We run a survey and inspection service from vans and build our aircraft in our own workshop. We need a battery-powered unmanned helicopter that carries a camera or heavier sensors to sites without a runway.

1. **Volume:** 30 aircraft a year.
2. **Payload:** 5 kg in all. Up to 1.5 kg looks straight down from the nose; up to 3.5 kg hangs under the body.
3. **Payload interfaces:** Our camera weighs 0.4 kg, measures 98 × 62 × 66 mm with a 40 mm lens, and takes four M3 screws at 76 × 46 mm. Hung equipment takes four M4 screws at 40 × 84 mm and is up to 80 mm tall.
4. **Endurance:** 40 minutes of hover with the camera alone, 20 minutes with 5 kg.
5. **Batteries:** It must fly on the packs we already own: 22.2 V, 18 Ah, hard case of 200 × 76 × 65 mm, 2.35 kg, with an XT90 connector fixed in the middle of one end. The crew changes them in the field with one hand tool.
6. **Mass:** At most 14 kg ready to fly with packs and camera, so that one person can lift it.
7. **Size:** With its blades on, it travels in a case of 2.3 × 0.55 × 0.5 m inside. The turning rotor may be at most 2.0 m across.
8. **Failure in flight:** If the main motor stops or a pack fails, the pilot must still be able to steer it down to a landing.
9. **Landing:** At full load it must take a touchdown at 1 m/s on level ground. Nothing may stay bent, and the hung equipment may not touch the ground.
10. **Ground safety:** The crew must see from outside that both rotors are cut off from power before anyone touches a blade.
11. **Weather:** Outdoors in dry conditions, 0 to 35 °C.
12. **Repair:** Damaged body panels must come off and go on with hand tools, with the rotor head left in place.

---

## What the brief asks of the rotor
With camera and packs I plan for 12.4 kg. With 5 kg of payload in place of the 0.4 kg camera that becomes 17 kg, or 167 N of lift.

Two packs in series give 44.4 V and 2 × 22.2 × 18 = 800 Wh, of which I use 90%. Forty minutes then allows about 1.08 kW.

A 1,780 mm rotor needs 122^1.5 / √(2 × 1.225 × 2.49) = 545 W of ideal hover power. I estimate 7 N m at 1,150 rpm, which is 0.84 kW at the shaft and 1.05 kW from the packs. Stock 800 mm blades on bolts 93 mm from the mast give about this diameter.

## Choices that set the layout

| Choice | Taken | Alternative | Why it loses |
|---|---|---|---|
| Rotor | 1,780 mm | 1,600 mm | Power rises by 1,780/1,600, so hover falls from 41 to 37 minutes |
| Main drive | 0.51 kg motor, one 9.2:1 gear stage | Motor straight on the mast | 15 N m at the same torque per kilogram takes a motor of about 4.5 kg; the aircraft passes 14 kg |
| Tail drive | Own motor, fixed-pitch propeller | Shaft from the main gear | Needs a long shaft, gears at both ends and variable pitch, all to be aligned at each boom change |
| Packs | One in the nose, one under the belly | Both in the nose | Moves the balance point 2.35 × 344 / 12.4 = 65 mm forward |
| Structure | Two 2 mm aluminium plates with milled blocks | Printed body that carries the bearings | Nylon is about forty times less stiff |

The tail axis stands 1,119 mm behind the mast. That leaves 1,119 − 890 − 127 = 102 mm between the two rotor discs in plan.

## Turning the mast
- **Torque:** Hover at 17 kg takes about 12.3 N m. The motor gives 0.029 N m/A, so 60 A through 9.2:1 gives 16 N m before losses. I rate it at 15 N m, with 20 N m for seconds.
- **Gears:** A 10-tooth steel pinion drives a 92-tooth acetal gear, module 1.25 and 20 mm wide. At 15 N m the tooth force is 15 / 0.0575 = 261 N. I estimate 32 MPa at the tooth root, against 33 MPa allowed at 60 °C, too close for an estimate to settle.
- **Support:** A third bearing below the pinion holds the end of the motor shaft. Its seat and the lower mast bearing's are bored in one set-up, which fixes the gear centres at that end.
- **Freewheel:** A 28.5 N m roller clutch in the gear hub lets the rotor overrun a stopped motor.
- **Mast:** A 12 mm steel tube with a 7 mm bore runs in two bearings 117 mm apart. A collar passes the lift to the upper one.

## Holding and pitching the blades
A 0.27 kg blade with its centre near 0.47 m pulls 0.27 × 0.47 × 141² = 2.5 kN at 1,350 rpm. A thrust bearing takes this in each grip, and two needle bearings take the bending, about 46 N m at full cyclic. On the 10 mm spindle that is 46,000 / 98 = 470 MPa, whose fatigue life must be worked out before release. The spindle teeters ±2° on rubber rings.

Three servos move the swashplate. Twelve degrees of collective plus eight of cyclic ask nearly 13 mm at the outer balls. A 16 mm horn turned by 60° gives about 13 mm, so there is little to spare. Each servo pushes with 1.1 / 0.016 = 69 N steadily and 200 N at stall. The blade loads against that must be measured.

## Holding the nose straight
Full-load hover asks 12.3 / 1.119 = 11 N of side thrust, and peak torque asks 18 N. The 10-inch propeller should give 22 N at 12,000 rpm. Its tips pass 51 mm above the ground.

## Landing without touching the load
The belly stands 117 mm up, so 80 mm equipment has 37 mm below it. The landing bow is 50 × 6 mm at its root, and each foot acts 187 mm outside the ends of the cross bars that hold it.

At 17 kg and 1 m/s the bow gives 21 to 27 mm and each foot takes up to 570 N. Through the screw holes that is 570 × 187 / 246 = 433 MPa, against about 500 MPa yield, but without the peaks at the holes' edges. A 4 mm bow would travel 43 to 57 mm and could put the equipment on the ground.

## Materials and processes for thirty a year

| Pieces | Material | Process | What it asks of the shape |
|---|---|---|---|
| Shells, hulls, cowls, battery cases, pod, feet | PA12 | Powder printing | Walls mostly 2 mm; body halves meet at the centre plane |
| Side frames | 7075 | Laser, then mill | Dowel holes and slots cut in one set-up |
| Bow | 7075 | Laser, roll | One 116 mm inside radius at each shoulder |
| Bearing blocks, motor mount, servo plates | 6061 | Milling | Flat outlines, threads in the ends |
| Hub, grips, pitch arms, swashplate rings | 7075 | Turning, milling | Bearing seats with lead-ins |
| Mast, spindle, clutch sleeve | Steels | Turn, harden, grind | Plain ground diameters |
| Pinion; main gear | 16MnCr5; acetal | Hobbing | Room for the hob to run out |
| Battery box plates | Phenolic laminate | Laser, countersink | Flat |
| Boom | Carbon fibre | Moulded to drawing by a composites shop | 1.5 mm wall |

Printing needs no moulds, and one battery case design serves both nose and belly. Motors, servos, bearings, blades, propeller, controllers and avionics are bought.

## Power, leads and air
Both packs feed one 44.4 V rail through a plug on the right of the nose. Pulling it cuts both drives. The heavy leads pass motor and gear on the outside of the frames; the tail's leads run inside the boom.

The packs are in series, so one that fails open would stop the tail motor too and leave only the fin to steady the heading. A 60 A diode on the end wall of each battery box therefore bridges its pack:
- **Voltage:** The sound pack gives 22.2 − 0.5 = 21.7 V. The tail needs 6,700 / 380 = 17.6 V before losses for 7 N, which is more than hover with the camera asks; a rotor without drive turns the body far less, but by friction and to the right. The propeller turns it that way too, so only the fin resists.
- **Heat:** The main controller is set to stop its motor below 33 V, and the tail controller's own cut-off is switched off. I estimate that the diode then carries 7 A, or 3.5 W. Half a minute of descent warms its 6 g by about 3.5 × 30 / 2.4 = 44 K.
- **Arming:** Both diodes sit on the packs' side of the plug, so pulling it still cuts both drives.

A small backup battery feeds the servos and flight electronics if the main rail fails. Two 40 mm fans blow air in, and it leaves under the side covers past the main controller and power board.

## Putting it together and opening it
1. Press in the bearings, then build blocks, gear, motor and servos onto the right frame.
2. Lower the mast, bolt it across and close the left frame.
3. Fit swashplate, head and finished tail.
4. Add backup battery, legs, belly box, cowls, electronics and shells.
5. Add nose, pod, camera, packs and blades. The arming plug goes in last.

Once the pod's lid and arms, the side covers and the front shells are off, the cowl halves come off sideways, so the head stays on.

## Check against the brief

| Need | Verdict |
|---|---|
| 30 a year | Met: no moulds except the boom's |
| 5 kg payload | Met by sharing it: 1.5 kg in front and 3.5 kg behind balance within about 12 mm of the mast. 1.5 kg in front alone balances about 33 mm ahead and needs ballast under the belly; 3.5 kg behind alone balances about 22 mm behind and needs it in the nose |
| Payload interfaces | Met: M3 at 76 × 46 mm, M4 at 40 × 84 mm with 117 mm below |
| Hover 40 / 20 minutes | Estimated 41 / 23; to be tested. One minute is within the error: drive losses and tail power must be worked out, and the rotor enlarged if they pass 0.24 kW |
| Existing packs, one tool | Met: four M3 screws a pack, one 2 mm key. Whether each pack holds the 80 A fuse that the wiring counts on is still to be asked |
| 14 kg | Met: 12.4 kg |
| Travel case | Met: 2,040 × 460 × 449 mm |
| Rotor under 2.0 m | Met: 1.78 m |
| Steered descent | Motor failure: to be tested. Pack failure: to be tested; the sound pack's 21.7 V covers the 17.6 V that the tail needs. In both failures only the fin resists a turn to the right, as the propeller pushes one way. A tethered test with nearly empty packs, each cut off in turn, must show that the tail holds the heading, and a descent with the motor off that the pilot can steer both ways; if the fin is too weak, the tail drive must be made reversible |
| 1 m/s landing | To be tested: the tail foot, its strut and the edges of the bow's holes are not calculated. That comes first, and whatever yields must be thickened or widened |
| Visible cut-off | Met: the plug is out |
| Dry, 0 to 35 °C | To be tested; the gear's temperature matters most |
| Panels by hand | Met: all are screwed on, and the head stays |

Two more weak spots remain. The acetal teeth exceed their continuous limit at 20 N m, with 32 × 20 / 15 = 43 MPa, so that peak is for seconds only. This stays open: the gears must grow from 20 to at least 26 mm in width, or the torque be limited. Bearing shields are the only seals, so the aircraft stays out of rain.

design.py (build123d, millimetres) builds the pieces and their assembly, and ends with product, the parts list, where each made piece names the folder of its shop programs. Its other words: bodies: what moves as one, the first standing still; joins: how the copies of a body hold; joints: a tree, each at 0 in the pose drawn; stops: copies that meet at the end of a range; loops: pins that close a linkage; couples: gears, screws, belts and cables; cables: drawn only; order: each copy with the way it comes from, and how far; show: about six seconds of the product at work; carries: the load of its use; yearly: how many are made in a year; spec: the ratings, loads, sizes and flows of such a product; drives: what moves each axis; tools: tool points with their payload; balances: it walks, flies, swims or balances; tolerances: datums, sizes and fits that matter, by piece. Part 1 of 5:

FILE: design.py
"""X runs aft from the mast, Z up from the ground."""
import functools
import math
from collections import namedtuple

from build123d import *


UP, DOWN, FORE, AFT, LEFT, RIGHT = (0, 0, 1), (0, 0, -1), (-1, 0, 0), (1, 0, 0), (0, -1, 0), (0, 1, 0)
SIDES = (-1, 1)
BASE = (Align.CENTER, Align.CENTER, Align.MIN)
CUT = Mode.SUBTRACT

# Screws and their holes
PITCH = {2.5: 0.45, 3: 0.5, 4: 0.7, 5: 0.8, 6: 1}
CLEAR = {2.2: 2.5, 2.5: 2.9, 3: 3.4, 4: 4.5}
PILOT = {2.2: 1.7, 3: 2.3}  # thread-forming screws in nylon
BUTTON_HEAD = {2.5: (4.7, 1.4), 3: (5.7, 1.65), 4: (7.6, 2.2), 6: (10.5, 3.3)}  # ISO 7380
CAP_HEAD = {3: 5.5, 4: 7, 6: 10}  # ISO 4762
PAN_HEAD = {2.2: (4.2, 1.8), 2.9: (5.5, 2.4)}
LOCK_NUT = {3: (5.5, 2.4, 4), 4: (7, 3.2, 5), 6: (10, 5.2, 7)}  # ISO 10511: flats, hexagon, height
KEY = {2.5: 1.5, 3: 2, 4: 2.5, 6: 4}
SINK = 2.24  # ISO 10642 head over thread
INSERT_L = {3: 4, 4: 6}
LEAD_IN = 0.4
PRESS, CLUTCH_PRESS, RACE_PRESS, PIN_PRESS = 0.012, 0.03, 0.04, 0.02  # interference of ball bearings, drawn cup, plain bearing and dowel
SHANK_FIT = 0.02  # a fitted bolt in its reamed hole
CLINCH_NUT = (4.2, 0.9, 6.3, 1.5)  # M3: shank and body, each diameter and height
GAP = 0.3  # between printed modules
Bore = namedtuple("Bore", "at way d depth kind", defaults=["drill"])  # kind: drill, flat, ream, sink, tap, blind tap

# Bearings: bore, outside, width
MAST_BEARING, PINION_BEARING, GRIP_BEARING, SWASH_BEARING = (12, 24, 6), (6, 13, 5), (10, 14, 10), (25, 37, 7)
THRUST_BEARING, CLUTCH, SWASH_BALL = (10, 18, 5.5), (20, 26, 26), (12, 22, 10)
THRUST_RACE_T, SWASH_SPHERE_D, SWASH_RACE_W, SHIM_T = 1.6, 18, 7, 0.5
NEEDLE_BEARING_BORE, NEEDLE_BEARING_OD, NEEDLE_BEARING_L = GRIP_BEARING  # HK1010: two bear 69 N m of the blade's bending, which comes to 46 at full cyclic
NEEDLE_BEARING_NEEDLE, NEEDLE_BEARING_N, NEEDLE_BEARING_WALL, CUP_SUNK = 1.5, 18, 0.5, 0.2

# Rotor
ROTOR_D, ROTOR_Z, BOLT_X = 1780, 433, 93
ROOT_T, ROOT_R, CHORD, BLADE_T = 14, 13, 68, 9
BLADE_ROWS = [(24, 13.5, 30, 13), (42, 15.5, 44, 10.5), (62, 18, 60, 9.3), (85, 19, CHORD, BLADE_T)]  # span, nose, chord, thickness
FOLD_RANGE = [-132, 124]
HUB_D, HUB_L, STEM_W, STEM_T, STEM_Z, STEM_R, STEM_BLEND = 23, 50, 31, 18, 389, 6, 7
HUB_BORE, DAMPER_SEAT, DAMPER_DEPTH, DAMPER_CORD, DAMPERS, TEETER = 12, 16.2, 11, 3.5, 2, 2  # rings a side, degrees each way
SPACER_FIT, SPACER_FLANGE_D, SPACER_FLANGE_T = 0.04, 17, 1.5
HEAD_BOLT_Z, HEAD_BOLT_SEAT = 405, 9.5
GRIP_X0, GRIP_X1, GRIP_D, FORK_D, FLARE_X = 28, 108.5, 24, 33, (52, 104)
FORK_X, FORK_GAP, FORK_SEAT, FORK_SEAT_D, FORK_BORE, THRUST_X, THRUST_PLAY = 60, 16, 13.5, 13, 19, 51.5, 0.1
GRIP_BEARING_X = (GRIP_X0 + CUP_SUNK, THRUST_X - CUP_SUNK - GRIP_BEARING[2])
BLADE_BOLT, HEAD_BOLT, SLEEVE_BOLT = (6, 35, 26.5, 3), (4, 25, 18, 4), (4, 28, 20, 4)  # thread, length, plain shank, head
SPINDLE_D, SPINDLE_FIT, SPINDLE_THREAD, SPINDLE_WASHER = 10, 0.005, 14, (6.4, 18, 1.6)  # ground to h6 for the needles
SPINDLE_L = 2 * (THRUST_X + THRUST_BEARING[2])
ARM_T, ARM_R, ARM_FLAT, ARM_PAD, ARM_SCREW_X, ARM_PLAY = 7, 30, 11, 16, (35.5, 42.5), 0.02
LINK_T, LINK_EYE_D, LINK_L, BUSH_D, BUSH_L, BUSH_FLANGE_D = 6, 10, 48, 5, 6.2, 8

# Mast and main drive
MAST_D, MAST_FIT, MAST_BORE, MAST_Z0, MAST_Z1 = 12, 0.02, 7, 198.5, 421
UPPER_Z, UPPER_T, LOWER_Z, LOWER_T, MOUNT_Z, MOUNT_T = 318, 10, 197, 10, 250, 8
COLLAR_D, COLLAR_H, COLLAR_FLAT = 22, 7.5, 8.5
COLLAR_Z = UPPER_Z - SHIM_T - COLLAR_H
SLEEVE_Z, SLEEVE_FOOT, SLEEVE_NOSE_D, SLEEVE_FLANGE_D, SLEEVE_FLANGE_H, SLEEVE_FLAT = LOWER_Z + LOWER_T, 3.5, 15.5, 25, 10, 10.6
SLEEVE_FLANGE_Z = SLEEVE_FOOT + CLUTCH[2]  # flange and bolt lie above the gear, where a socket reaches the nut through the frame's window
SLEEVE_L, SLEEVE_BOLT_H, CLUTCH_Z = SLEEVE_FLANGE_Z + SLEEVE_FLANGE_H, SLEEVE_FLANGE_Z + 5.5, SLEEVE_Z + SLEEVE_FOOT
# The mesh runs in PTFE grease. The roots of the acetal teeth bear 26 MPa in hover with full payload and 32 at rated torque, of 33 allowed at 60 C.
MODULE, GEAR_TEETH, PINION_TEETH, SHIFT, BACKLASH, PINION_TOPPING = 1.25, 92, 10, 0.4, 0.1, 0.1
RATIO = GEAR_TEETH / PINION_TEETH
MOTOR_X = -MODULE * (GEAR_TEETH + PINION_TEETH) / 2
GEAR_Z, GEAR_W, GEAR_WEB, GEAR_RIM_D, GEAR_WINDOW_D, GEAR_WINDOW_R, GEAR_SCREW_R = 210, 20, 7, 100, 16, 38, 22
GEAR_RECESS = (GEAR_W - GEAR_WEB) / 2
GEAR_HUB_D, GEAR_FLANGE_D, GEAR_HUB_L, GEAR_HUB_Z = 36, 52, 25, CLUTCH_Z + 0.5
GEAR_FLANGE_H = GEAR_Z + GEAR_RECESS - GEAR_HUB_Z
PINION_Z, PINION_W, PINION_L, PINION_NECK_D, PINION_HUB_D, PINION_HUB_L = GEAR_Z - 1, GEAR_W + 2, 41, 10, 14, 7
MOTOR_D, MOTOR_L, MOTOR_SHAFT_D, MOTOR_SHAFT_L, MOTOR_FLAT, MOTOR_PCD = 56, 57, 6, 57, 2.5, 30
MOTOR_PILOT_D, MOTOR_PILOT_H, MOTOR_AIR_D, MOTOR_VANE = 16, 2, 7, (13, 1.2, 3)
MOTOR_Z = MOUNT_Z + MOUNT_T

# Swashplate, servos and links
SWASH_Z, SWASH_R, SWASH_INNER_R, SWASH_ANGLES = 364, 40, 25, (0, 120, 240)
INNER_D, INNER_H, INNER_NECK_D, INNER_BORE, INNER_L = 41, 8, 28.5, 20, 18
OUTER_Z, OUTER_T, OUTER_D, OUTER_ARM_W, OUTER_LIP_D, OUTER_PIN_R, KEEPER_R = 349, 9, 44, 8, 34, 28, 21.3
OUTER_BALL_Z = OUTER_Z + OUTER_T / 2
GUIDE_X, GUIDE_T, GUIDE_TOP, GUIDE_SLOT, GUIDE_SLOT_Z, GUIDE_SCREW_Y, PIN_D, PIN_L, PIN_DEPTH = -36, 2, 397, 5.2, (334, 388), 5.5, 3, 24, 7
ROLLER_D, ROLLER_WAIST, ROLLER_L, ROLLER_GROOVE = 8, 5, 6, (2.4, 3.8)
SERVO_L, SERVO_W, SERVO_EARS, SERVO_EAR_T, SERVO_UP, SERVO_DOWN, SERVO_AXIS, SERVO_HOLES = 40.4, 20, 54.5, 2.5, 10, 26.7, 10.1, (49.5, 10)
SERVO_Y, SERVO_Z, SERVO_PLATE_X, SERVO_PLATE_T, SERVO_PLATE_Z = 18, 291, (7, 67), 6, (247.5, 315)
SERVO_MID_Z = SERVO_Z + SERVO_AXIS - SERVO_L / 2
SERVO_LEAD_DOWN, SERVO_LEAD_BUSH, SERVO_NOTCH = 23, (4, 2), (4.6, 4.5)  # the lead's bush and its notch in the plate: width, height
HORN_R, HORN_TOP, HORN_T = 16, 16.6, 4
BALL_D, BALL_FOOT, BALL_HEAD, BALL_NECK_D, EYE_D, EYE_T, EYE_L, EYE_SHANK_D, EYE_THREAD = 7, 5, 3, 4.4, 10, 3.4, 16, 5.5, 10

FRAME_Y, FRAME_T = 32, 2
FRAME_OUT = FRAME_Y + FRAME_T
FRAME_OUTLINE = [(-133, 198), (150, 198), (160, 205), (228, 205), (240, 212), (262, 236), (262, 286), (160, 331), (-3.5, 331), (-3.5, 272), (-26, 272), (-26, 331), (-133, 331)]
MOTOR_WINDOW, LEAD_WINDOW = [(-85, 261), (-38, 261), (-38, 316), (-117, 316), (-117, 284), (-85, 284)], [(26, 256), (62, 256), (62, 326), (26, 326)]
FRAME_WINDOWS = [MOTOR_WINDOW, [(-117, 215), (-97, 215), (-97, 245), (-117, 245)],
                 [(-59.5, 209), (-18, 209), (-14, 207.5), (14, 207.5), (18, 209), (59.5, 209), (59.5, 240.5), (113, 240.5), (113, 246), (20, 246), (15, 247.5), (6.5, 247.5), (3.5, 249),
                  (-14, 249), (-26, 233), (-59.5, 233)],
                 LEAD_WINDOW, [(68, 207), (110, 207), (110, 227), (68, 227)],
                 [(77, 263), (89, 263), (89, 305), (77, 305)], [(127, 216), (160, 216), (160, 263), (254, 259), (254, 279), (158, 322), (127, 322)],
                 [(184, 218), (212, 218), (212, 230), (234, 230), (234, 250), (184, 252)]]
FRAME_CORNER, WINDOW_CORNER = 3, 2.5
BAR_W, BAR_SCREW_Y, POST_D, END_THREAD = 12, 15, 7, 8
TENON_W, TENON_L, TENON_PLAY = 5, 1.8, 0.2  # a post's flatted ends stand in the frames, which so keep it and stop it turning
NOSE_BARS, BOW_BARS, BELLY_BAR, CHIN_BARS = [(-127, 231.5), (-127, 286.5)], [(-106, 203), (-82, 203)], (135, 203), [(-313, 213), (-247, 213)]
UPPER_SCREW_X, LOWER_SCREW_X, MOUNT_SCREW_X, SERVO_PLATE_SCREW_Z, BELLY_HANG_X = (2, 16), (-68, 0, 14), (-18, 16, 42, 57), (251, 311.5), -40
UPPER_DOWEL_X, LOWER_DOWEL_X, MOUNT_DOWEL_X, DOWEL_D, DOWEL_L = (9,), (-61, 7), (-8, 49.5), 3, 8
DOWEL_SLOT, DOWEL_SLOT_BAND = (4, DOWEL_D + 0.03), 0.02  # of a block's two dowels, the one by the motor's axis stands in a reamed hole and the rear one in this slot, which only stops the block turning
UPPER_OUTLINE = [(GUIDE_X, 11), (-17, 11), (-4, 22), (-4, FRAME_Y), (22, FRAME_Y)]
LOWER_OUTLINE = [(-73, FRAME_Y), (-56, FRAME_Y), (-50, 20), (-12, 20), (-6, FRAME_Y), (20, FRAME_Y)]
LOWER_WINDOW, LOWER_SCREW_H, BLOCK_BLEND = (-35, 30, 18), 6, 6
# Servo plate, motor mount, bulkhead and lower block box the frames from one mast bearing to the other, round the main gear
MOUNT_X, MOUNT_WINDOW, MAST_NOTCH_D = (-24, 63), (37, 20, 36), 16  # from the motor's axis
BULKHEAD_X, BULKHEAD_T, BULKHEAD_Z, BULKHEAD_SCREW_Z, BULKHEAD_AIR = -87.5, 6, (209.5, MOUNT_Z - GAP), (213.5, 229.5, 245.5), (11, 16)  # air holes: y, diameter
COLLAR_NOTCH, SLEEVE_NOTCH = (12, 308), (15, 250)
RUN_Y, SADDLE_X, SADDLE_W, SADDLE_H, SADDLE_EAR = 42.3, -32, 8, 9.8, 5.3  # the heavy leads run outside the frames, clear of motor, gear and horns
LEAD_SADDLE, LOOM_SADDLE = (258.8, 12.6), (296, 5.2)  # z, width of the groove
GROMMET, GROMMET_X, GROMMET_Z = (8, 12, 16, FRAME_T, 2), 101, (267, 284, 301)  # where the 44.4 V leads pass the frames
PACK_GROMMET, PACK_GROMMET_AT, PACK_LEAD_PITCH = (15, 20, 25, FRAME_T, 2), (-101, 266), 7.6  # both leads of the packs leave the frame here
GUIDE_WEB_X, GUIDE_WEB_Z, GUIDE_WALL, SHELF_X, LEAD_GUIDE_SCREWS = -124, (238, 279), 3, -107, [(-123, 244), (-123, 274)]  # the lead guide; its shelf holds the rising leads at SHELF_X
RISER_X, RISER_HOLES = -125, [(-17, 9), (-5.5, 7.5), (5.5, 7.5)]  # where radio lead, series link and negative leave the belly fairing: y, hole
EDGING, CROSS_Z = (30, 4, 1), 321  # length, depth and wall of the strips where leads pass a window's edge; height of the servo leads
BOARD_X, BOARD_Z, BOARD_L, BOARD_H, BOARD_T, BOARD_HOLES, BOARD_LIFT = 56, 284, 100, 66, 1.6, (76, 56), 5
BOARD_Y = FRAME_OUT + BOARD_LIFT
TERMINALS = {"battery +": (30, 278), "battery -": (42, 266), "main +": (GROMMET_X, GROMMET_Z[1]), "main -": (GROMMET_X, GROMMET_Z[0]),  # x, z on the power board
             "tail +": (GROMMET_X, GROMMET_Z[2] - 2.4), "tail -": (GROMMET_X, GROMMET_Z[2] + 2.4),
             "rear servo": (30, 312), "right servo": (43.5, 312), "left servo": (57, 312), "servo supply": (74.5, 312), "backup": (74.5, 300.5),
             "tail signal": (89.5, 302.5), "receiver": (60, 302.5), "switch": (60, 295), "left fan": (72, 255.5), "right fan": (82, 255.5), "autopilot": (10.5, 296)}
WIRE_HOLES = {name: 2.15 if "tail" in name else 4.4 for name in list(TERMINALS)[:6]}

BODY_Y, WALL, BOSS_D, SEAT_D, SEAT_Y, DECK_Z = 47, 2, 10, 6.6, 38, 336.5
POD_ARM_Y, POD_ARM_T, ARM_SCREWS = 43, 2, [(-124, 325), (-88.5, 325), (-53, 325)]
FRONT_SHELL_ROWS = [(x, [(w - 3, z), (w, z + 4), (w, 310), (a, 313.5), (a, DECK_Z)])
                    for x, w, a, z in [(-135.5, 43, 40, 251), (-129, BODY_Y, POD_ARM_Y, 251), (-40, BODY_Y, POD_ARM_Y, 248.5), (-15, BODY_Y, 46, 248), (-3, BODY_Y, 46, 248)]]
FRONT_SHELL_SCREWS, COVER_FRONT_SCREWS, COVER_REAR_SCREWS = [(-128, 303), (-128, 259)], [(-8, 319), (-8, 269)], [(117.5, 313), (117.5, 274)]
NOSE_MOUTH, LOOM_Z = (36, 212.5, 299.5), 318
INTAKE_Y, INTAKE_SLOT = (12, 19, 26, 33), (26, 4)  # cooling air for the motor
COVER_ROWS = [(45, -2.5, 112.5, 246.5, DECK_Z, 1), (49, -2.5, 112.5, 246.5, DECK_Z, 1), (60, 0, 109, 254, 335, 4), (69, 13, 98, 260, 329, 5)]  # y, x0, x1, z0, z1, corner
COVER_FLANGE, COVER_INLET, COVER_BLEND = (-12.5, 122.5, 258, 330), [(7, 58.5), (103, 58.5), (95, 66), (16, 66)], 3
SLOPE_AT, SLOPE = (172, 336), 23
REAR_SHELL_ROWS = [(x, [(w - 2, 244), (w, 247), (w, z - c), (w - c, z)]) for x, w, z, c in
                   [(113, BODY_Y, SLOPE_AT[1], 3), (165, BODY_Y, SLOPE_AT[1], 3), (SLOPE_AT[0], BODY_Y, SLOPE_AT[1], 5),
                    *[(x, w, SLOPE_AT[1] - (x - SLOPE_AT[0]) * math.tan(math.radians(SLOPE)), 6) for x, w in [(190, BODY_Y), (264, 41), (280, 36)]], (286, 32, 285, 6), (289, 27, 277, 6)]]
REAR_SHELL_SCREW, SWITCH_AT, SWITCH_CASE, SWITCH_TAG = (256, 250), [(150, 271), (183, 271)], (13.2, 7.9, 9.7), 5
FAN_AT, FAN_S, FAN_T, FAN_PITCH, FAN_BORE, FAN_HUB_D = (160, 303), 40, 10, 32, 37.4, 21
GRILLE_S, GRILLE_HOOD_X, GRILLE_BARS, GRILLE_BAR_W = 45, -6, (-13.5, 0, 13.5), 2
LID_H, LID_ROWS, LID_SCREWS, HATCH = 14.5, [(0, 37), (113, 30)], [(38, 27), (91, 26)], (16, 100, 20)
HULL_Z = 197.3
FRONT_HULL_ROWS = [(x, [(w - 1.5, HULL_Z), (w, HULL_Z + 2), (w, c), (t, z)]) for x, w, c, t, z in
                   [(-135.5, 42, 244, 39, 248.5), (-124, BODY_Y, 242, 43, 248), (-62, 52, 237, 44, 246), (-34, 65, 231, 44, 245), (8, 65, 230.5, 44, 241.5), (34, 65, 230.5, 44, 241.5), (60, 50, 237.5, 44, 241.5), (112.7, BODY_Y, 238, 44, 241.5)]]
REAR_HULL_ROWS = [(x, [(w - c, z), (w, z + c), (w, t - 3), (w - 2, t)]) for x, w, z, c, t in
                  [(113, BODY_Y, HULL_Z, 1.5, 241.5), (161, BODY_Y, HULL_Z, 1.5, 241.5), (163, BODY_Y, 201, 1.5, 241.5), (190, BODY_Y, 201, 3, 241.5), (236, 43.3, 201, 4, 241.5), (264, 41, 216, 4, 242), (280, 36, 224.5, 4, 243), (290, 27, 229.5, 4, 243.5)]]
FRONT_HULL_SCREWS, REAR_HULL_SCREWS, HULL_TIE, HULL_TIE_L = [(-128, 217), (87, 234)], [(119, 208), (222, 221)], (263, 222), 20
SCOOP, SCALLOP, SCALLOP_Y = (115, 175, 207, 235, 5), (7, 3.5), 45.5
COWL_Z = DECK_Z + GAP
TURRET_ROWS = [(COWL_Z, -33, BODY_Y), (389, -1, 43)]  # z, centre of the round nose, half width
COWL_EDGE = [(-3, 389), (28, 378), (82, 364), (174, 351)]
DECK_ROWS = [(x, [(w, COWL_Z), (w, z - c), (w - 3 * c, z)]) for x, w, z, c in [(-133, 39, 340, 1), (-128, 43, 343.5, 2), (-68, 45, 354, 4), (-45, 45, 356, 4)]]
REAR_COWL_ROWS = [(x, [(w, COWL_Z), (w - 2, z)]) for x, w, z in [(82.5, BODY_Y, 364), (160, 44, 353), (174, 37, 351)]]
COWL_LID_ROWS = [(x, [(w, z + 0.2), (w - 0.5, z + 1.2), (r, top)]) for x, w, z, r, top in
                 [(35, 44, 376.2, 34, 378), (82, 45, 364, 24, 378), (105, 44.1, 360.8, 23, 378), (158, 42.1, 353.3, 20, 370), (174, 35, 351, 30, 353)]]
COWL_PAD, HEAD_ROOM_R = [(106, 376), (106, 381), (135, 376), (135, 372)], 38
COWL_TABS, REAR_COWL_TAB, TAB_T, COWL_LAP_SCREW, COWL_LID_SCREWS = [ARM_SCREWS[1], (70, 324)], (100, 324), 2.5, (72, 360), [(62, 26, 365, 373), (163, 26, 352, 356.5)]

# Battery boxes, about the middle of the closed end; the mouth points to -X
CASE_L, CASE_Y, CASE_H, CASE_WALL, CASE_END, LEDGE_Y, PLATE_T, PLATE_SHORT = 226, 48, 74, 4, 4, 30, 3, 9
NOSE_CASE_AT, BELLY_CASE_AT = (-164, 0, 259), (-64, 0, 157)
CASE_POCKETS, POCKET_H, POCKET_DEPTH = [(-211, -173), (-164, -119), (-110, -65), (-57, -12)], 67, 2
CASE_DOTS, CASE_PINS = [(-168, 0), (-115, 15), (-115, -15), (-61, 0)], [(-4, 27.5), (-4, -27.5)]
PLATE_SCREW_X, POD_POST_X, RIB_Y, RADIO_SCREW_X, NOTCH_X = (-204, -21), (-153, -76), 43, (-24, -70), -64
HANG_X = [BELLY_CASE_AT[0] - x for x in (BELLY_HANG_X, BELLY_BAR[0])]
CHIN_X = [x - NOSE_CASE_AT[0] for x, z in CHIN_BARS]
END_SCREWS = [(s * BAR_SCREW_Y, z - NOSE_CASE_AT[2]) for s in SIDES for x, z in NOSE_BARS]
CAP_L, CAP_SCREW_X, CAP_SCREW_Z, CAP_OVAL, KEY_SIZE, KEY_SCREW_Z = 13, -221.5, 28, (13, 9), (10, 19, 2), 5.5
PAYLOAD_X, PAYLOAD_Y, PAYLOAD_Z = (-153, -193), 42, 90  # four M4 threads under the belly box, and the height of what hangs there
END_SLEEVE_D, END_STRAP, PILLAR_D = 8, (44, 10, 2), 13
PACK_L, PACK_W, PACK_H, PACK_X, PACK_R, PACK_PLAY, WEDGE_ANGLE, WEDGE_L = 200, 76, 65, -22, 3, 0.5, 30, 8
PAD_SIZE, PAD_T, PAD_SQUEEZE, PAD_Z = (24, 18), 4, 1.1, 20
PAD_X = PACK_X - PACK_L - PAD_T + PAD_SQUEEZE
SOCKET_W, SOCKET_H, SOCKET_BODY_L, SOCKET_PITCH, SOCKET_EAR, PLUG, POLE_Y, POLE_D, LINER = 24, 13, 22, 36, (11, 3), (14, 20, 9), 5.5, 4.5, (14, 48, 0.15)
SOCKET_FLOAT, SOCKET_FUNNEL, SOCKET_GROMMET = 0.8, 1.2, (4, 7.2, 10, 3, 1.5)  # grommets: bore, hole, flange, panel, thickness of a flange
BYPASS, BYPASS_Z = (16, 21, 6), 19.5  # the diode across each pack stands on the end wall, between the bolts and above the socket
ARMING_AT, ARMING_PAD, ARMING_GRIP = (-145.5, 49, 264.5), (48, 18, 8), 18
BACKUP, BACKUP_X, BACKUP_PLAY, BACKUP_PAD_T, BACKUP_SQUEEZE = (70, 48, 20), 180, 0.5, 3, 0.3
TRAY_Z, TRAY_H, TRAY_SCREWS, STRAP_X, STRAP_W, STRAP_T = 205, 11, [(BACKUP_X + s * 29, 211) for s in SIDES], (-15, 15), 12, 1
BACKUP_Z = TRAY_Z + WALL + BACKUP_PAD_T - BACKUP_SQUEEZE
COLLAR_ROWS = [(x, [(w - 1, z), (w, z + 1), (w, c), (w - d, c + 4), (w - d, 298), (w - d - 1, 299)]) for x, w, z, c, d in [(-173, 51, 219, 258, 0.5), (-163, 51, 217.3, 259, 0.5), (-136, 47, 213, 262, 3)]]
CHIN_ROWS = [(x, [(w - c, z), (w, z + c), (w, 218.7)]) for x, w, z, c in [(-388, 33, 184, 6), (-372, 45, 168.3, 8), (-334, 45, 131, 5), (-221, 45, 131, 3), (-217, 44.5, 133, 3), (-215, 43, 138, 3)]]
CHIN_WALL, CHIN_SEAT_Y = 2.5, 40
CAMERA_X, CAMERA_Z, CAMERA_BOX, CAMERA_PITCH, LENS_D, LENS_L = -271, 137, (98, 62, 66), (76, 46), 40, 7.5
FAIRING_ROWS = [(x, [(w - 5, z), (w, z + 5), (w, 196.7)]) for x, w, z in [(-133.5, 24, 151), (-125, 33, 145.5), (-124, 34, 141), (-108, 38, 132), (-80, 40, 120), (-64, 40, 120)]]
RADIO_X, RADIO_W, RADIO_H, ANTENNA_X, ANTENNA_Z, ANTENNA_TIP = (-64, 20), 42, 14, 34, 108, 64

# Avionics pod
POD_X, POD_D, POD_Y, POD_Z, POD_TRAY_H, POD_TOP, POD_CHAMFER = -279, 187, 83, 307, 4, 336, (14, 11)
POD_SCREW_R, POD_POST_L, POD_LUG = 76, 8, (7, 16, 1.5)
POD_ARM_OUTLINE = [(-331, 315), (-41, 315), (-41, 335), (-152, 335), (-157, 339), (-264, 339), (-267, 334), (-290, 334), (-293, 339), (-331, 339)]
PILOT_BOX, PILOT_X, GNSS_D, GNSS_H, GNSS_X, FOAM_T = (82, 50, 16), -262, 48, 14, -332, 4

BOW_T, BOW_FLAT, BOW_R, BOW_END_Z = 6, 100, 116, 6
BOW_X_TOP, BOW_X_FOOT, BOW_TAPER_FROM = (-115, -65), (-99.5, -67), 22.5
FOOT_OUTLINE = [(-110, 0), (-24, 0), (-24, 12), (-62, 74), (-103, 74), (-119, 21), (-119, 5)]
FOOT_T, FOOT_SCREWS, FOOT_SEAT, FOOT_SEAT_D = 22, [(-83, 37), (-83, 15)], 6.5, 17
FOOT_Y = BOW_FLAT + BOW_R + BOW_T / 2

# Boom and tail; x runs along the boom from where it leaves the hull
BOOM_AT, BOOM_SLOPE, BOOM_WALL = (290, 0, 242.3), 5, 1.5
BOOM_X, BOOM_D = (-126, -20, 470, 803), (25, 28)
BOOM_SWELL = [(55, 27.6), (130, 30), (210, 30.6), (320, 29.4)]
CLAMP_X, CLAMP_T, CLAMP_D, CLAMP_WING, CLAMP_SCREW_Z, CLAMP_EAR, CLAMP_SLIT, PINCH_Z = (-118, -45), 10, 33, (-15, 1), (-3, -11), (8, 24), 3, 19.5
FIN_Y, FIN_T = -18, 3
FIN_OUTLINE = [(670, 30), (670, -21), (748, -99), (767.5, -82), (767.5, 30)]
FIN_SCREWS, FIN_EYES, FIN_SLOT, WIRE_SLOT = [(x, z) for x in (675, 752) for z in (18, -18)], [(686.5, 23), (739.5, 23)], (724.5, -29.5, 50, 13), (713, 36, 12)
FIN_NUT_Y = 8.5
TAIL_BOX, TAIL_BOX_SCREWS, LAMP_X, LAMP_D = (691, 735, 20.5, 19), [(686.5, 2), (739.5, 2)], 725, 8
TAIL_BOX_EAR, TAIL_BOX_BEVEL, TAIL_BOX_CORNER = (8, -13, 18.5), 2, 3.5  # ears: reach, lower and upper edge
STRUT_AT, STRUT_SLOPE, STRUT_D, STRUT_L, STRUT_Y, SOCKET_L, SOCKET_EARS, SOCKET_EAR_R = (1003, 130), 50, 8, 142, -26, 55, (3, 26, 49), 9.5
STRUT_WALL = 1
TAIL_FOOT_ROWS = [(0, 1078, 1121, 12), (3, 1075, 1122, 13), (35, 1073, 1092, 7)]
TAIL_AXIS, HOUSING_D, HOUSING_FACE_D, HOUSING_NECK_X = (831.5, 8), 63, 52, 785
BRACKET_X, BRACKET_W, BRACKET_CORNER, BRACKET_BEVEL, TAIL_BOLT_X, MOTOR_PLATE_T, MOTOR_PLATE_D = 771, 32, 2, 6.5, 798, 3, 60
BRACKET_BORE = BOOM_D[1] + 0.05
BRACKET_SCREWS = [(x, z) for x in (780, 790) for z in (-11.5, 11.5)]
TAIL_SLEEVE_D, TAIL_SLEEVE_L = 6, 24  # keeps the phase leads off the tail bolt
TAIL_MOTOR_D, TAIL_MOTOR_L, TAIL_MOTOR_PCD, TAIL_LEAD_HOLE = 56, 38, 25, (-20, -1, 11)
PROP_D, PROP_PIN_R, PROP_ROOT_T, PROP_HUB_T, PROP_SCREW_R, PROP_FOLD, PROP_CLOCK = 254, 14, 4, 10, 6, 94, -10
PROP_ROWS = [(14, 9.5, 3.4, 12), (30, 12, 2.8, 24), (52, 16, 2.3, 20), (80, 23, 1.7, 14), (101, 16, 1.2, 11), (PROP_D / 2 - PROP_PIN_R, 6, 0.8, 9)]  # span, chord, thickness, angle


# ---------------------------------------------------------------- features


def facing(at, way, x=None):
    return Plane(tuple(at), x_dir=x, z_dir=tuple(way)).location


def polar(r, angle, z=0):
    return r * math.cos(math.radians(angle)), r * math.sin(math.radians(angle)), z


def square(a, b=None):
    return [(i * a / 2, j * (b or a) / 2) for i in SIDES for j in SIDES]


def at_y(spots, y):
    return [(x, y, z) for x, z in spots]


def both(half):
    """The whole outline from its half at +Y."""
    return [(x, -y) for x, y in half] + half[::-1]


def profile(points, radius=0, inner=0):
    """A polygon whose outside corners are rounded to radius, and its inside ones to inner."""
    turn = lambda a, b, c: (b[0] - a[0]) * (c[1] - b[1]) - (b[1] - a[1]) * (c[0] - b[0])
    if sum(turn((0, 0), a, b) for a, b in zip(points, points[1:] + points[:1])) < 0:
        points = points[::-1]
    with BuildSketch(mode=Mode.PRIVATE) as sketch:
        Polygon(*points, align=None)
        for r, sign in ((inner, -1), (radius, 1)):
            corners = [b for a, b, c in zip(points[-1:] + points, points, points[1:] + points[:1]) if sign * turn(a, b, c) > 0]
            if r and corners:
                fillet([v for v in sketch.vertices() if any(math.dist((v.X, v.Y), p) < 1e-6 for p in corners)], r)
    return sketch.sketch


def slab(points, y0, y1, radius=0, mode=Mode.ADD):
    """A side outline (x, z) from y0 to y1."""
    extrude(Plane.XZ.offset(-y0) * profile(points, radius), amount=y1 - y0, dir=RIGHT, mode=mode)


def block(x, y, z, mode=Mode.ADD):
    with Locations((min(x), min(y), min(z))):
        Box(abs(x[1] - x[0]), abs(y[1] - y[0]), abs(z[1] - z[0]), align=Align.MIN, mode=mode)


def boss(spots, way, d, length, mode=Mode.ADD):
    with Locations(*[facing(p, way) for p in spots]):
        Cylinder(d / 2, length, align=BASE, mode=mode)


def hole(spots, way, d, depth):
    boss(spots, way, d, depth, CUT)


def sink(spots, way, d, depth):
    with Locations(*[facing(p, way) for p in spots]):
        Cone(d / 2, d / 2 - depth, depth, align=BASE, mode=CUT)


def seat(at, way, d, depth):
    """A bearing seat with its lead-in."""
    hole([at], way, d, depth)
    sink([at], way, d + 2 * LEAD_IN, LEAD_IN)


def housing(bearing):
    """Diameter and depth of the seat that a bearing is pressed into."""
    return bearing[1] - PRESS, bearing[2]


def core_depth(b):
    return b.depth + 3 * PITCH[b.d]


def bores(holes):
    """Machined holes; a blind thread is drilled three pitches deeper."""
    for b in holes:
        hole([b.at], b.way, b.d, b.depth)
        if b.kind == "blind tap":
            hole([b.at], b.way, b.d - PITCH[b.d], core_depth(b))
        if b.kind == "sink":
            sink([b.at], b.way, 3 * SINK, (3 * SINK - b.d) / 2)


def end_taps(spots, d=3, depth=END_THREAD):
    return [Bore(p, (0, -s, 0), d, depth, "blind tap") for s in SIDES for p in at_y(spots, s * FRAME_Y)]


def dowel_holes(spots):
    return [Bore(p, (0, -s, 0), DOWEL_D - PIN_PRESS, DOWEL_L - FRAME_T + 1, "ream") for s in SIDES for p in at_y(spots, s * FRAME_Y)]


def spun(outer, inner=None, plane=Plane.XZ, axis=Axis.Z):
    """A turned shape from its outer and inner contours (r, z), both from below."""
    inner = inner or [(0, outer[0][1]), (0, outer[-1][1])]
    revolve(plane * profile(outer + inner[::-1]), axis)


def barrel(d, z0, z1, edge=LEAD_IN):
    """The contour of a round with both ends chamfered; a negative edge for a bore."""
    return [(d / 2 - edge, z0), (d / 2, z0 + abs(edge)), (d / 2, z1 - abs(edge)), (d / 2 - edge, z1)]


def inset(points, gaps):
    """The polygon with each edge moved inward by its gap."""
    lines = []
    for a, b, gap in zip(points, points[1:] + points[:1], gaps):
        u, v = (a[1] - b[1]) / math.dist(a, b), (b[0] - a[0]) / math.dist(a, b)
        lines.append((u, v, u * a[0] + v * a[1] + gap))
    return [((c * e - f * b) / (a * e - d * b), (a * f - d * c) / (a * e - d * b)) for (a, b, c), (d, e, f) in zip(lines[-1:] + lines, lines)]


def skin(rows, wall=0, opening="", mode=Mode.ADD):
    """A faceted body through its rows. With wall: the room inside, which runs out through the sides named in opening."""
    faces = []
    for k, (x, half) in enumerate(rows):
        points = half + [(-y, z) for y, z in half[::-1]]
        if wall:
            gap = lambda side: -0.6 if side in opening else wall
            flank = [wall] * (len(half) - 1)
            points = inset(points, flank + [gap("top")] + flank + [gap("bottom")])
            x += gap("front") * (k == 0) - gap("rear") * (k == len(rows) - 1)
        faces.append(Face(Wire.make_polygon([(x, y, z) for y, z in points])))
    loft(faces, ruled=True, mode=mode)


def keep_right():
    """Leaves the half at +Y, short of the seam."""
    block((-500, 500), (-200, GAP / 2), (0, 500), CUT)


def seated_screws(spots):
    hole(at_y(spots, FRAME_OUT), RIGHT, CLEAR[3], 40)
    hole(at_y(spots, SEAT_Y), RIGHT, SEAT_D, 40)


def mirrored(part):
    with BuildPart() as left:
        mirror(part, about=Plane.XZ)
    return left.part


BOOM = Pos(*BOOM_AT) * Rot(0, BOOM_SLOPE, 0)
LID = Pos(SLOPE_AT[0], 0, SLOPE_AT[1]) * Rot(0, SLOPE, 0)
STRUT = Pos(STRUT_AT[0], STRUT_Y, STRUT_AT[1]) * Rot(0, STRUT_SLOPE, 0)
NOSE_CASE, BELLY_CASE = Pos(*NOSE_CASE_AT), Pos(*BELLY_CASE_AT) * Rot(0, 0, 180)


def point(place, *p):
    return tuple((place * Pos(*p)).position)


def heading(place, way):
    return tuple(Vector(point(place, *way)) - place.position)


# ---------------------------------------------------------------- printed body


@functools.cache
def make_right_front_shell():
    with BuildPart() as room:
        skin(FRONT_SHELL_ROWS, WALL, "top bottom rear")
        hole(at_y(FRONT_SHELL_SCREWS + ARM_SCREWS[::2], FRAME_OUT), RIGHT, BOSS_D, 20)
        hole(at_y(ARM_SCREWS[1:2], FRAME_OUT + TAB_T), RIGHT, BOSS_D, 20)
        hole(at_y(COVER_FRONT_SCREWS, BODY_Y - 5), RIGHT, 8, 20)
    with BuildPart() as shell:
        skin(FRONT_SHELL_ROWS)
        add(room.part, mode=CUT)
        keep_right()
        block((-140, -133.2), (0, NOSE_MOUTH[0]), NOSE_MOUTH[1:], CUT)
        hole([(-140, 0, LOOM_Z)], AFT, 12, 8)
        with BuildSketch(Plane.YZ.offset(FRONT_SHELL_ROWS[0][0])):
            with Locations(*[(y, LOOM_Z) for y in INTAKE_Y]):
                SlotOverall(*INTAKE_SLOT, rotation=90)
        extrude(amount=WALL, mode=CUT)
        boss(at_y(COVER_FRONT_SCREWS[:1], BODY_Y - 2), RIGHT, 8, 2)
        seated_screws(FRONT_SHELL_SCREWS)
        hole(at_y(ARM_SCREWS, FRAME_OUT), RIGHT, CLEAR[3], 20)
        hole(at_y(COVER_FRONT_SCREWS, BODY_Y), LEFT, 4, 6)
    return shell.part


def make_left_front_shell():
    return mirrored(make_right_front_shell())


@functools.cache
def make_right_side_cover():
    section = lambda y, x0, x1, z0, z1, r, g=0: Plane.XZ.offset(-y) * profile([(x0 + g, z0 + g), (x1 - g, z0 + g), (x1 - g, z1 - g), (x0 + g, z1 - g)], r)
    x0, x1, z0, z1 = COVER_FLANGE
    with BuildPart() as cover:
        loft([section(*row) for row in COVER_ROWS], ruled=True)
        fillet(cover.edges().group_by(Axis.Y)[-1], COVER_BLEND)
        slab([(x0, z0), (x1, z0), (x1, z1), (x0, z1)], BODY_Y, BODY_Y + WALL, 3)
        loft([section(y - back, *row, WALL) for (y, *row), back in zip(COVER_ROWS, (1, 0.6, 0.6, WALL))], ruled=True, mode=CUT)
        extrude(Plane.XY.offset(COVER_ROWS[0][3]) * profile(COVER_INLET, 1.5), amount=18, dir=UP, mode=CUT)  # air outlet underneath
        block((-4, 2), (44, BODY_Y - 1), (251, 274), CUT)  # leads from the nose
        hole(at_y(COVER_FRONT_SCREWS + COVER_REAR_SCREWS, BODY_Y), RIGHT, CLEAR[3], WALL)
    return cover.part


def make_left_side_cover():
    return mirrored(make_right_side_cover())


FAN_SCREWS = [(FAN_AT[0] + x, FAN_AT[1] + z) for x, z in square(FAN_PITCH)]


@functools.cache
def rear_shell():
    lid_screws = [point(LID, x, y, 0) for x, y in LID_SCREWS]
    with BuildPart() as room:
        skin(REAR_SHELL_ROWS, WALL, "bottom front")
        hole(at_y(COVER_REAR_SCREWS, FRAME_OUT), RIGHT, BOSS_D - 1, 20)
        hole(at_y([REAR_SHELL_SCREW], FRAME_OUT), RIGHT, BOSS_D, 20)
        hole(at_y(FAN_SCREWS, BODY_Y - 9), RIGHT, 7, 20)
        hole(lid_screws, heading(LID, DOWN), 7, 9)
    with BuildPart() as shell:
        skin(REAR_SHELL_ROWS)
        add(room.part, mode=CUT)
        keep_right()
        block((110, 160), (0, 36), (332, 340), CUT)  # open under the cowl
        with Locations(LID * Pos(sum(HATCH[:2]) / 2, 0, 0)):
            Box(HATCH[1] - HATCH[0], 2 * HATCH[2], 8, mode=CUT)
        hole([point(BOOM, -20, 0, 0)], heading(BOOM, AFT), BOOM_D[0] + 2.5, 30)
        hole(at_y([FAN_AT], BODY_Y), LEFT, FAN_BORE - 1, 3)
        hole(at_y(FAN_SCREWS, BODY_Y), LEFT, PILOT[3], 10)
        hole(at_y(COVER_REAR_SCREWS, FRAME_OUT), RIGHT, CLEAR[3], 20)
        hole(lid_screws, heading(LID, DOWN), PILOT[3], 10)
        seated_screws([REAR_SHELL_SCREW])
    return shell.part


def make_right_rear_shell():
    with BuildPart() as shell:
        add(rear_shell())
        hole(at_y(SWITCH_AT, BODY_Y), LEFT, 6.3, 3)  # arming and backup switches
    return shell.part


def make_left_rear_shell():
    return mirrored(rear_shell())


def make_fan_grille():
    with BuildPart() as grille:
        with BuildSketch():
            RectangleRounded(GRILLE_S, GRILLE_S, 6)
        extrude(amount=FAN_T + WALL)
        chamfer(grille.edges().group_by(Axis.Z)[-1], 0.8)
        with BuildSketch():
            RectangleRounded(FAN_S + 0.6, FAN_S + 0.6, 3.4)
        extrude(amount=FAN_T, mode=CUT)
        with BuildSketch(Plane.XY.offset(FAN_T)):
            Circle(FAN_S / 2)
            with Locations((GRILLE_HOOD_X - FAN_S / 2, 0)):
                Rectangle(FAN_S, FAN_S, mode=CUT)
            with Locations(*[(0, y) for y in GRILLE_BARS]):
                Rectangle(GRILLE_S, GRILLE_BAR_W, mode=CUT)
            with Locations(*square(FAN_PITCH)):
                Circle(3.2, mode=CUT)
        extrude(amount=WALL, mode=CUT)
        hole([(x, y, FAN_T) for x, y in square(FAN_PITCH)], UP, CLEAR[3], WALL)
    return grille.part


def make_rear_lid():
    rows = [(x, [(w, 0), (w, 3), (w - 3, 5), (w - 5, LID_H)]) for x, w in LID_ROWS]
    screws = [(x, s * y, 0) for x, y in LID_SCREWS for s in SIDES]
    lean = LID_H * math.tan(math.radians(SLOPE))
    with BuildPart() as lid:
        skin(rows)
        slab([(-1, -1), (lean + 0.7, -1), (0.3, LID_H), (0.3, LID_H + 1), (-1, LID_H + 1)], -40, 40, mode=CUT)
        block((lean + 3, LID_ROWS[1][0] - WALL), (-HATCH[2] - 1, HATCH[2] + 1), (0, LID_H - WALL), CUT)
        for (x0, x1), y in zip([(lean + 3, 32), (44, 85)], (27, 24)):
            block((x0, x1), (-y, y), (0, LID_H - WALL), CUT)
        hole(screws, UP, CLEAR[3], 4)
        with BuildSketch(Plane.XY.offset(3)):
            with Locations(*[(x, y + math.copysign(5, y)) for x, y, z in screws]):
                SlotCenterToCenter(10, SEAT_D, rotation=90)
        extrude(amount=LID_H, mode=CUT)
    return lid.part


def scallop(wall=0):
    """The oval hollow round the front hull's rear screw, or with wall the pad behind it."""
    with BuildSketch(Plane.XZ.offset(wall - SCALLOP_Y), mode=Mode.PRIVATE) as oval:
        with Locations(FRONT_HULL_SCREWS[1]):
            Ellipse(*[half + wall for half in SCALLOP])
    extrude(oval.sketch, amount=10, dir=RIGHT, mode=CUT)


@functools.cache
def make_right_front_hull():
    with BuildPart() as room:
        skin(FRONT_HULL_ROWS, WALL, "top rear")
        hole(at_y(FRONT_HULL_SCREWS, FRAME_OUT), RIGHT, BOSS_D, 30)
        scallop(WALL)
    with BuildPart() as hull:
        skin(FRONT_HULL_ROWS)
        add(room.part, mode=CUT)
        keep_right()
        block((-133.4, 120), (0, FRAME_OUT + 2.5), (190, HULL_Z + 2.5), CUT)
        block((-140, -133.2), (0, NOSE_MOUTH[0]), NOSE_MOUTH[1:], CUT)
        seated_screws(FRONT_HULL_SCREWS)
        scallop()
    return hull.part


def make_left_front_hull():
    return mirrored(make_right_front_hull())


@functools.cache
def make_right_rear_hull():
    x0, x1, z0, z1, deep = SCOOP
    ramp = lambda g: Plane.XY.offset(z0 - g) * profile([(x0 - g, BODY_Y + 1), (x0 - g, BODY_Y - 0.5 - g), (x1 - 4 + g, BODY_Y - deep - g), (x1 + g, BODY_Y - g), (x1 + g, BODY_Y + 1)])
    with BuildPart() as room:
        skin(REAR_HULL_ROWS, WALL, "top front")
        hole(at_y(REAR_HULL_SCREWS, FRAME_OUT), RIGHT, BOSS_D, 30)
        hole(at_y([HULL_TIE], HULL_TIE_L / 2), RIGHT, BOSS_D - 1, 19)
        extrude(ramp(WALL), amount=z1 - z0 + 2 * WALL, dir=UP, mode=CUT)
    with BuildPart() as hull:
        skin(REAR_HULL_ROWS)
        add(room.part, mode=CUT)
        keep_right()
        block((110, 160), (0, FRAME_OUT + 2.5), (190, HULL_Z + 2.5), CUT)
        extrude(ramp(0), amount=z1 - z0, dir=UP, mode=CUT)
        hole([point(BOOM, -20, 0, 0)], heading(BOOM, AFT), BOOM_D[0] + 2.5, 30)
        seated_screws(REAR_HULL_SCREWS)
        hole(at_y([HULL_TIE], HULL_TIE_L / 2), RIGHT, CLEAR[3], 4)
        hole(at_y([HULL_TIE], HULL_TIE_L / 2 + 3), RIGHT, SEAT_D, 40)
    return hull.part


def make_left_rear_hull():
    return mirrored(make_right_rear_hull())


def turret_section(z, x, half, end):
    with BuildSketch(Plane.XY.offset(z), mode=Mode.PRIVATE) as section:
        with BuildLine():
            ThreePointArc((x, half), (x - half, 0), (x, -half))
            Polyline((x, -half), (end, -half), (end, half), (x, half))
        make_face()
    return section.sketch


def frame_tab(x, z, wall_y):
    """A lug that reaches from a cowl's wall down to the side frame."""
    block((x - 6, x + 6), (FRAME_OUT, wall_y), (COWL_Z, COWL_Z + 3))
    slab([(x - 6, z - 5), (x + 6, z - 5), (x + 6, COWL_Z + 3), (x - 6, COWL_Z + 3)], FRAME_OUT, FRAME_OUT + TAB_T, 2)
    hole([(x, FRAME_OUT, z)], RIGHT, CLEAR[3], TAB_T)


@functools.cache
def make_right_cowl():
    end = COWL_EDGE[2][0]
    with BuildPart() as cowl:
        loft([turret_section(*row, end) for row in TURRET_ROWS], ruled=True)
        skin(DECK_ROWS)
        loft([turret_section(z + up, x, half - WALL - 0.3, end + 1) for (z, x, half), up in zip(TURRET_ROWS, (-0.1, 0.1))], ruled=True, mode=CUT)
        skin(DECK_ROWS[1:], WALL, "bottom rear", CUT)
        slab([*COWL_EDGE, (COWL_EDGE[-1][0], 400), (COWL_EDGE[0][0], 400)], -60, 60, mode=CUT)
        keep_right()
        for (x, z), wall_y in zip(COWL_TABS, (43.5, 46)):
            frame_tab(x, z, wall_y)
        hole(at_y([COWL_LAP_SCREW], 40), RIGHT, CLEAR[3], 10)
        hole(at_y([COWL_LAP_SCREW], COWL_LAP_Y + 2.5), RIGHT, SEAT_D, 10)
    return cowl.part


def make_left_cowl():
    return mirrored(make_right_cowl())


COWL_LAP_Y = 42.2

def make_rear_cowl():
    (x0, y0, top0, _), (x1, y1, top1, _) = COWL_LID_SCREWS
    with BuildPart() as lugs:
        frame_tab(*REAR_COWL_TAB, 45)
        block((x0 - 5, COWL_LAP_SCREW[0] + 5), (y0 - 4, COWL_LAP_Y), (top0 - 10, top0))
        block((COWL_LAP_SCREW[0], 92), (COWL_LAP_Y - 3, COWL_LAP_Y), (top0 - 14, top0 - 3))
        block((84, 92), (COWL_LAP_Y - 3, 44.2), (top0 - 14, top0 - 3))
        block((x1 - 4, x1 + 9.5), (y1 - 4, y1 + 4), (top1 - 10, top1 - 1))
        boss([(x1, y1, top1)], DOWN, 8, 2)
        hole([(x0, y0, top0), (x1, y1, top1)], DOWN, PILOT[3], 10)
        hole(at_y([COWL_LAP_SCREW], COWL_LAP_Y), LEFT, PILOT[3], 9)
        mirror(about=Plane.XZ)
    with BuildPart() as cowl:
        skin(REAR_COWL_ROWS)
        skin(REAR_COWL_ROWS, WALL, "top bottom front", CUT)
        add(lugs.part)
    return cowl.part


def make_cowl_lid():
    room = [(x, [(half[0][0] - 5, half[0][1] - 1), (half[-1][0] - 1, half[-1][1] - WALL - 0.4)]) for x, half in COWL_LID_ROWS[:-1]]
    with BuildPart() as lid:
        skin(COWL_LID_ROWS)
        skin(room, mode=CUT)
        slab(COWL_PAD, -15, 15)
        for x, y, foot, head in COWL_LID_SCREWS:
            hole([(x, s * y, foot) for s in SIDES], DOWN, 9, 3)
            boss([(x, s * y, foot) for s in SIDES], UP, BOSS_D - 1, head - foot + 1.5)
            hole([(x, s * y, foot) for s in SIDES], UP, CLEAR[3], 20)
            hole([(x, s * y, head) for s in SIDES], UP, SEAT_D, 20)
        hole([(0, 0, 360)], UP, 2 * HEAD_ROOM_R, 30)
    return lid.part


# ---------------------------------------------------------------- battery boxes, chin box, pod

CASE_IN_Y, CASE_IN_Z = CASE_Y - CASE_WALL, CASE_H / 2 - CASE_WALL
LUG_Y = CASE_IN_Y - 0.2
CAP_SCREWS = [(CAP_SCREW_X, s * CAP_SCREW_Z) for s in SIDES]
KEY_X = -CASE_L - 1 + KEY_SIZE[0] / 2


def cap_ovals():
    with BuildSketch(Plane.XZ.offset(CASE_Y - 2), Plane.XZ.offset(-CASE_Y), mode=Mode.PRIVATE) as ovals:
        with Locations(*[(x - 1.5, z) for x, z in CAP_SCREWS]):
            SlotOverall(*CAP_OVAL)
    extrude(ovals.sketch, amount=2, dir=LEFT, mode=CUT)


PACK_TOP = LINER[2] - CASE_IN_Z + PACK_H
PAYLOAD_HOLES = [(x, s * PAYLOAD_Y) for x in PAYLOAD_X for s in SIDES]


def wedge(edge, wall):
    """The outline (x, across) of a ramp on which the pack's rounded front edge seats."""
    slope = math.radians(WEDGE_ANGLE)
    start = PACK_X - PACK_R + PACK_R * math.tan(slope / 2) - (wall - edge) / math.tan(slope)
    return [(start, wall), (start + WEDGE_L, wall - WEDGE_L * math.tan(slope)), (start + WEDGE_L, wall)]


def make_battery_case():
    top = CASE_H / 2
    with BuildPart() as case:
        block((-CASE_L, 0), (-CASE_Y, CASE_Y), (-top, top))
        block((-CASE_L, -CASE_END), (-CASE_IN_Y, CASE_IN_Y), (-CASE_IN_Z, CASE_IN_Z), CUT)
        for s, webs, end in ((1, HANG_X, 32), (-1, CHIN_X, 12)):  # roof and floor are open between two webs
            with BuildSketch(Plane.XY.offset(s * CASE_IN_Z)):
                with Locations((-end, 0)):
                    RectangleRounded(CASE_L - 8 - end, 2 * LEDGE_Y, 5, align=(Align.MAX, Align.CENTER))
                with Locations(*[(x, 0) for x in webs]):
                    Rectangle(16, CASE_Y * 2, mode=CUT)
            extrude(amount=s * CASE_WALL, mode=CUT)
            spots = [(x, k * BAR_SCREW_Y, s * CASE_IN_Z) for x in webs for k in SIDES]
            hole(spots, (0, 0, s), CLEAR[4], CASE_WALL)
            sink(spots, (0, 0, s), 4 * SINK, 2.4)
        for s in SIDES:
            for x in {*PLATE_SCREW_X, *POD_POST_X, *PAYLOAD_X, CASE_PINS[0][0] - 1}:  # ribs guide the pack and take the screws
                block((x - 4, x + 4), (s * (PACK_W / 2 + PACK_PLAY), s * CASE_IN_Y), (-CASE_IN_Z, CASE_IN_Z))
            # The pads push the pack into these wedges, which centre it and hold it down, so that its plug bears no load
            extrude(Plane.XY * profile([(x, s * y) for x, y in wedge(PACK_W / 2, PACK_W / 2 + PACK_PLAY)]), amount=PACK_H / 2 - 2 * PACK_R, both=True)
            slab(wedge(PACK_TOP, CASE_IN_Z), s * (LINER[1] / 2 + 1), s * (PACK_W / 2 - PACK_R - 2))
            with BuildSketch(Plane((0, s * CASE_Y, 0), AFT, (0, -s, 0))):
                for x0, x1 in CASE_POCKETS:
                    with Locations(((x0 + x1) / 2, 0)):
                        RectangleRounded(x1 - x0, POCKET_H, 6)
            extrude(amount=POCKET_DEPTH, taper=45, mode=CUT)
            hole(at_y(CASE_DOTS, s * CASE_Y), (0, -s, 0), 3, CASE_WALL)  # vents
            hole(at_y(CASE_PINS, s * CASE_Y), (0, -s, 0), PILOT[3], 10)
            hole(at_y(CAP_SCREWS, s * CASE_Y), (0, -s, 0), CLEAR[3], CASE_WALL)
        for s in SIDES:  # pilots of the plate screws, through floor and roof into the ribs
            hole([(x, k * (RIB_Y - 1), s * top) for x in PLATE_SCREW_X for k in SIDES], (0, 0, -s), PILOT[3], 11)
        hole([(x, k * (RIB_Y - 1), top) for x in POD_POST_X for k in SIDES], DOWN, PILOT[3], 12)
        hole([(x, y, -top) for x, y in PAYLOAD_HOLES], UP, 5, INSERT_L[4] + 0.5)
        cap_ovals()
        block((-CASE_L, KEY_X + KEY_SIZE[0] / 2 + GAP), (-CASE_Y, CASE_Y), (-KEY_SIZE[1] / 2 - GAP, KEY_SIZE[1] / 2 + GAP), CUT)
        hole([(NOTCH_X, PACK_W / 2 + 3, -top)], UP, 5, CASE_H)  # camera lead
        boss([(0, s * SOCKET_PITCH / 2, 0) for s in SIDES], AFT, 7, 4)
        hole([(-CASE_END, s * SOCKET_PITCH / 2, 0) for s in SIDES], AFT, PILOT[3], 8)
        with Locations((-CASE_END / 2, 0, 0)):
            Box(CASE_END, SOCKET_W + 2 * SOCKET_FLOAT + GAP, SOCKET_H + 2 * SOCKET_FLOAT + GAP, mode=CUT)
        hole([(0, y, z) for y, z in END_SCREWS], FORE, END_SLEEVE_D + GAP, CASE_END)
    return case.part


BOX_PLATE_SINKS = [Bore((x, s * (RIB_Y - 1), PLATE_T), DOWN, CLEAR[3], PLATE_T, "sink") for x in PLATE_SCREW_X for s in SIDES]


def box_plate_flat():
    with BuildSketch() as flat:
        with Locations((-(CASE_L + PLATE_SHORT + GAP) / 2, 0)):
            RectangleRounded(CASE_L - PLATE_SHORT - GAP, 2 * CASE_Y, 2)
        with Locations(*[(NOTCH_X, s * CASE_Y) for s in SIDES]):
            RectangleRounded(12, 20, 3, mode=CUT)
        with Locations(*[(x, s * BAR_SCREW_Y) for x in {*HANG_X, *CHIN_X, *RADIO_SCREW_X} for s in SIDES]):
            Circle(CLEAR[4] / 2, mode=CUT)
        with Locations(*[(x, s * (RIB_Y - 1)) for x in POD_POST_X for s in SIDES]):
            Circle(CLEAR[3] / 2, mode=CUT)
        with Locations(*PAYLOAD_HOLES):
            Circle(CLEAR[4] / 2, mode=CUT)
    return flat.sketch


def make_box_plate():
    with BuildPart() as plate:
        extrude(box_plate_flat(), amount=PLATE_T)
        bores(BOX_PLATE_SINKS)
    return plate.part


def make_battery_cap():
    x0, x1, top = -CASE_L - CAP_L, -CASE_L - GAP, CASE_H / 2 - 1
    with BuildPart() as cap:
        block((x0, x1), (-CASE_Y, CASE_Y), (-top, top))
        fillet(cap.edges().group_by(Axis.X)[0], 5)
        with BuildSketch(Plane.YZ.offset(x1)):  # a lattice with a land for each pad
            with GridLocations(18.5, 16.5, 4, 4):
                Rectangle(16.5, 14.5)
        extrude(amount=x0 + 2.5 - x1, mode=CUT)
        with BuildSketch(Plane.YZ.offset(PAD_X)):
            with Locations(*[(0, s * PAD_Z) for s in SIDES]):
                Rectangle(PAD_SIZE[0] + 2, PAD_SIZE[1] + 2)
        extrude(amount=x1 - WALL - PAD_X)
        for y in SIDES:
            for z0, z1 in ((-CASE_IN_Z + GAP, 5 - CAP_SCREW_Z), (-KEY_SIZE[1] / 2, KEY_SIZE[1] / 2), (CAP_SCREW_Z - 5, CASE_IN_Z - GAP)):
                block((x1, CAP_SCREW_X + 5), (y * (PACK_W / 2 + PACK_PLAY), y * LUG_Y), (z0, z1))
            block((KEY_X - KEY_SIZE[0] / 2 - 0.2, x1), (y * LUG_Y, y * CASE_Y), (-KEY_SIZE[1] / 2 - 0.2, KEY_SIZE[1] / 2 + 0.2), CUT)
            hole(at_y(CAP_SCREWS, y * CASE_IN_Y), (0, -y, 0), 4, 6)
            hole([(KEY_X, y * CASE_IN_Y, z * KEY_SCREW_Z) for z in SIDES], (0, -y, 0), PILOT[2.2], 6)
        cap_ovals()
    return cap.part


def cap_key_flat():
    with BuildSketch() as flat:
        RectangleRounded(*KEY_SIZE[:2], 2)
        with Locations(*[(0, s * KEY_SCREW_Z) for s in SIDES]):
            Circle(CLEAR[2.2] / 2, mode=CUT)
    return flat.sketch


def make_cap_key():
    with BuildPart() as key:
        extrude(cap_key_flat(), amount=KEY_SIZE[2])
    return key.part


def make_pack_pad():
    with BuildPart() as pad:  # EVA foam of 65 kPa at this squeeze: two press with 53 N, and the cap screws start at 40 N
        extrude(pad_flat(*PAD_SIZE), amount=PAD_T)
    return pad.part


def end_strap_flat():
    with BuildSketch() as flat:
        RectangleRounded(*END_STRAP[:2], 2)
        with Locations(*[(s * BAR_SCREW_Y, 0) for s in SIDES]):
            Circle(CLEAR[4] / 2, mode=CUT)
    return flat.sketch


def make_end_strap():
    with BuildPart() as strap:  # its bolts clamp it on aluminium sleeves, and it spreads their pull over the nylon
        extrude(end_strap_flat(), amount=END_STRAP[2])
    return strap.part


NOSE_BOLTS = [point(NOSE_CASE, 0, y, z) for y, z in END_SCREWS]
NOSE_PINS = [(NOSE_CASE_AT[0] + x, NOSE_CASE_AT[2] + z) for x, z in CASE_PINS]
PILLAR_L = NOSE_BARS[0][0] - BAR_W / 2 - NOSE_CASE_AT[0]
ARMING = facing(ARMING_AT, RIGHT, UP)
ARMING_SCREWS = [point(ARMING, s * SOCKET_PITCH / 2, 0, 0) for s in SIDES]
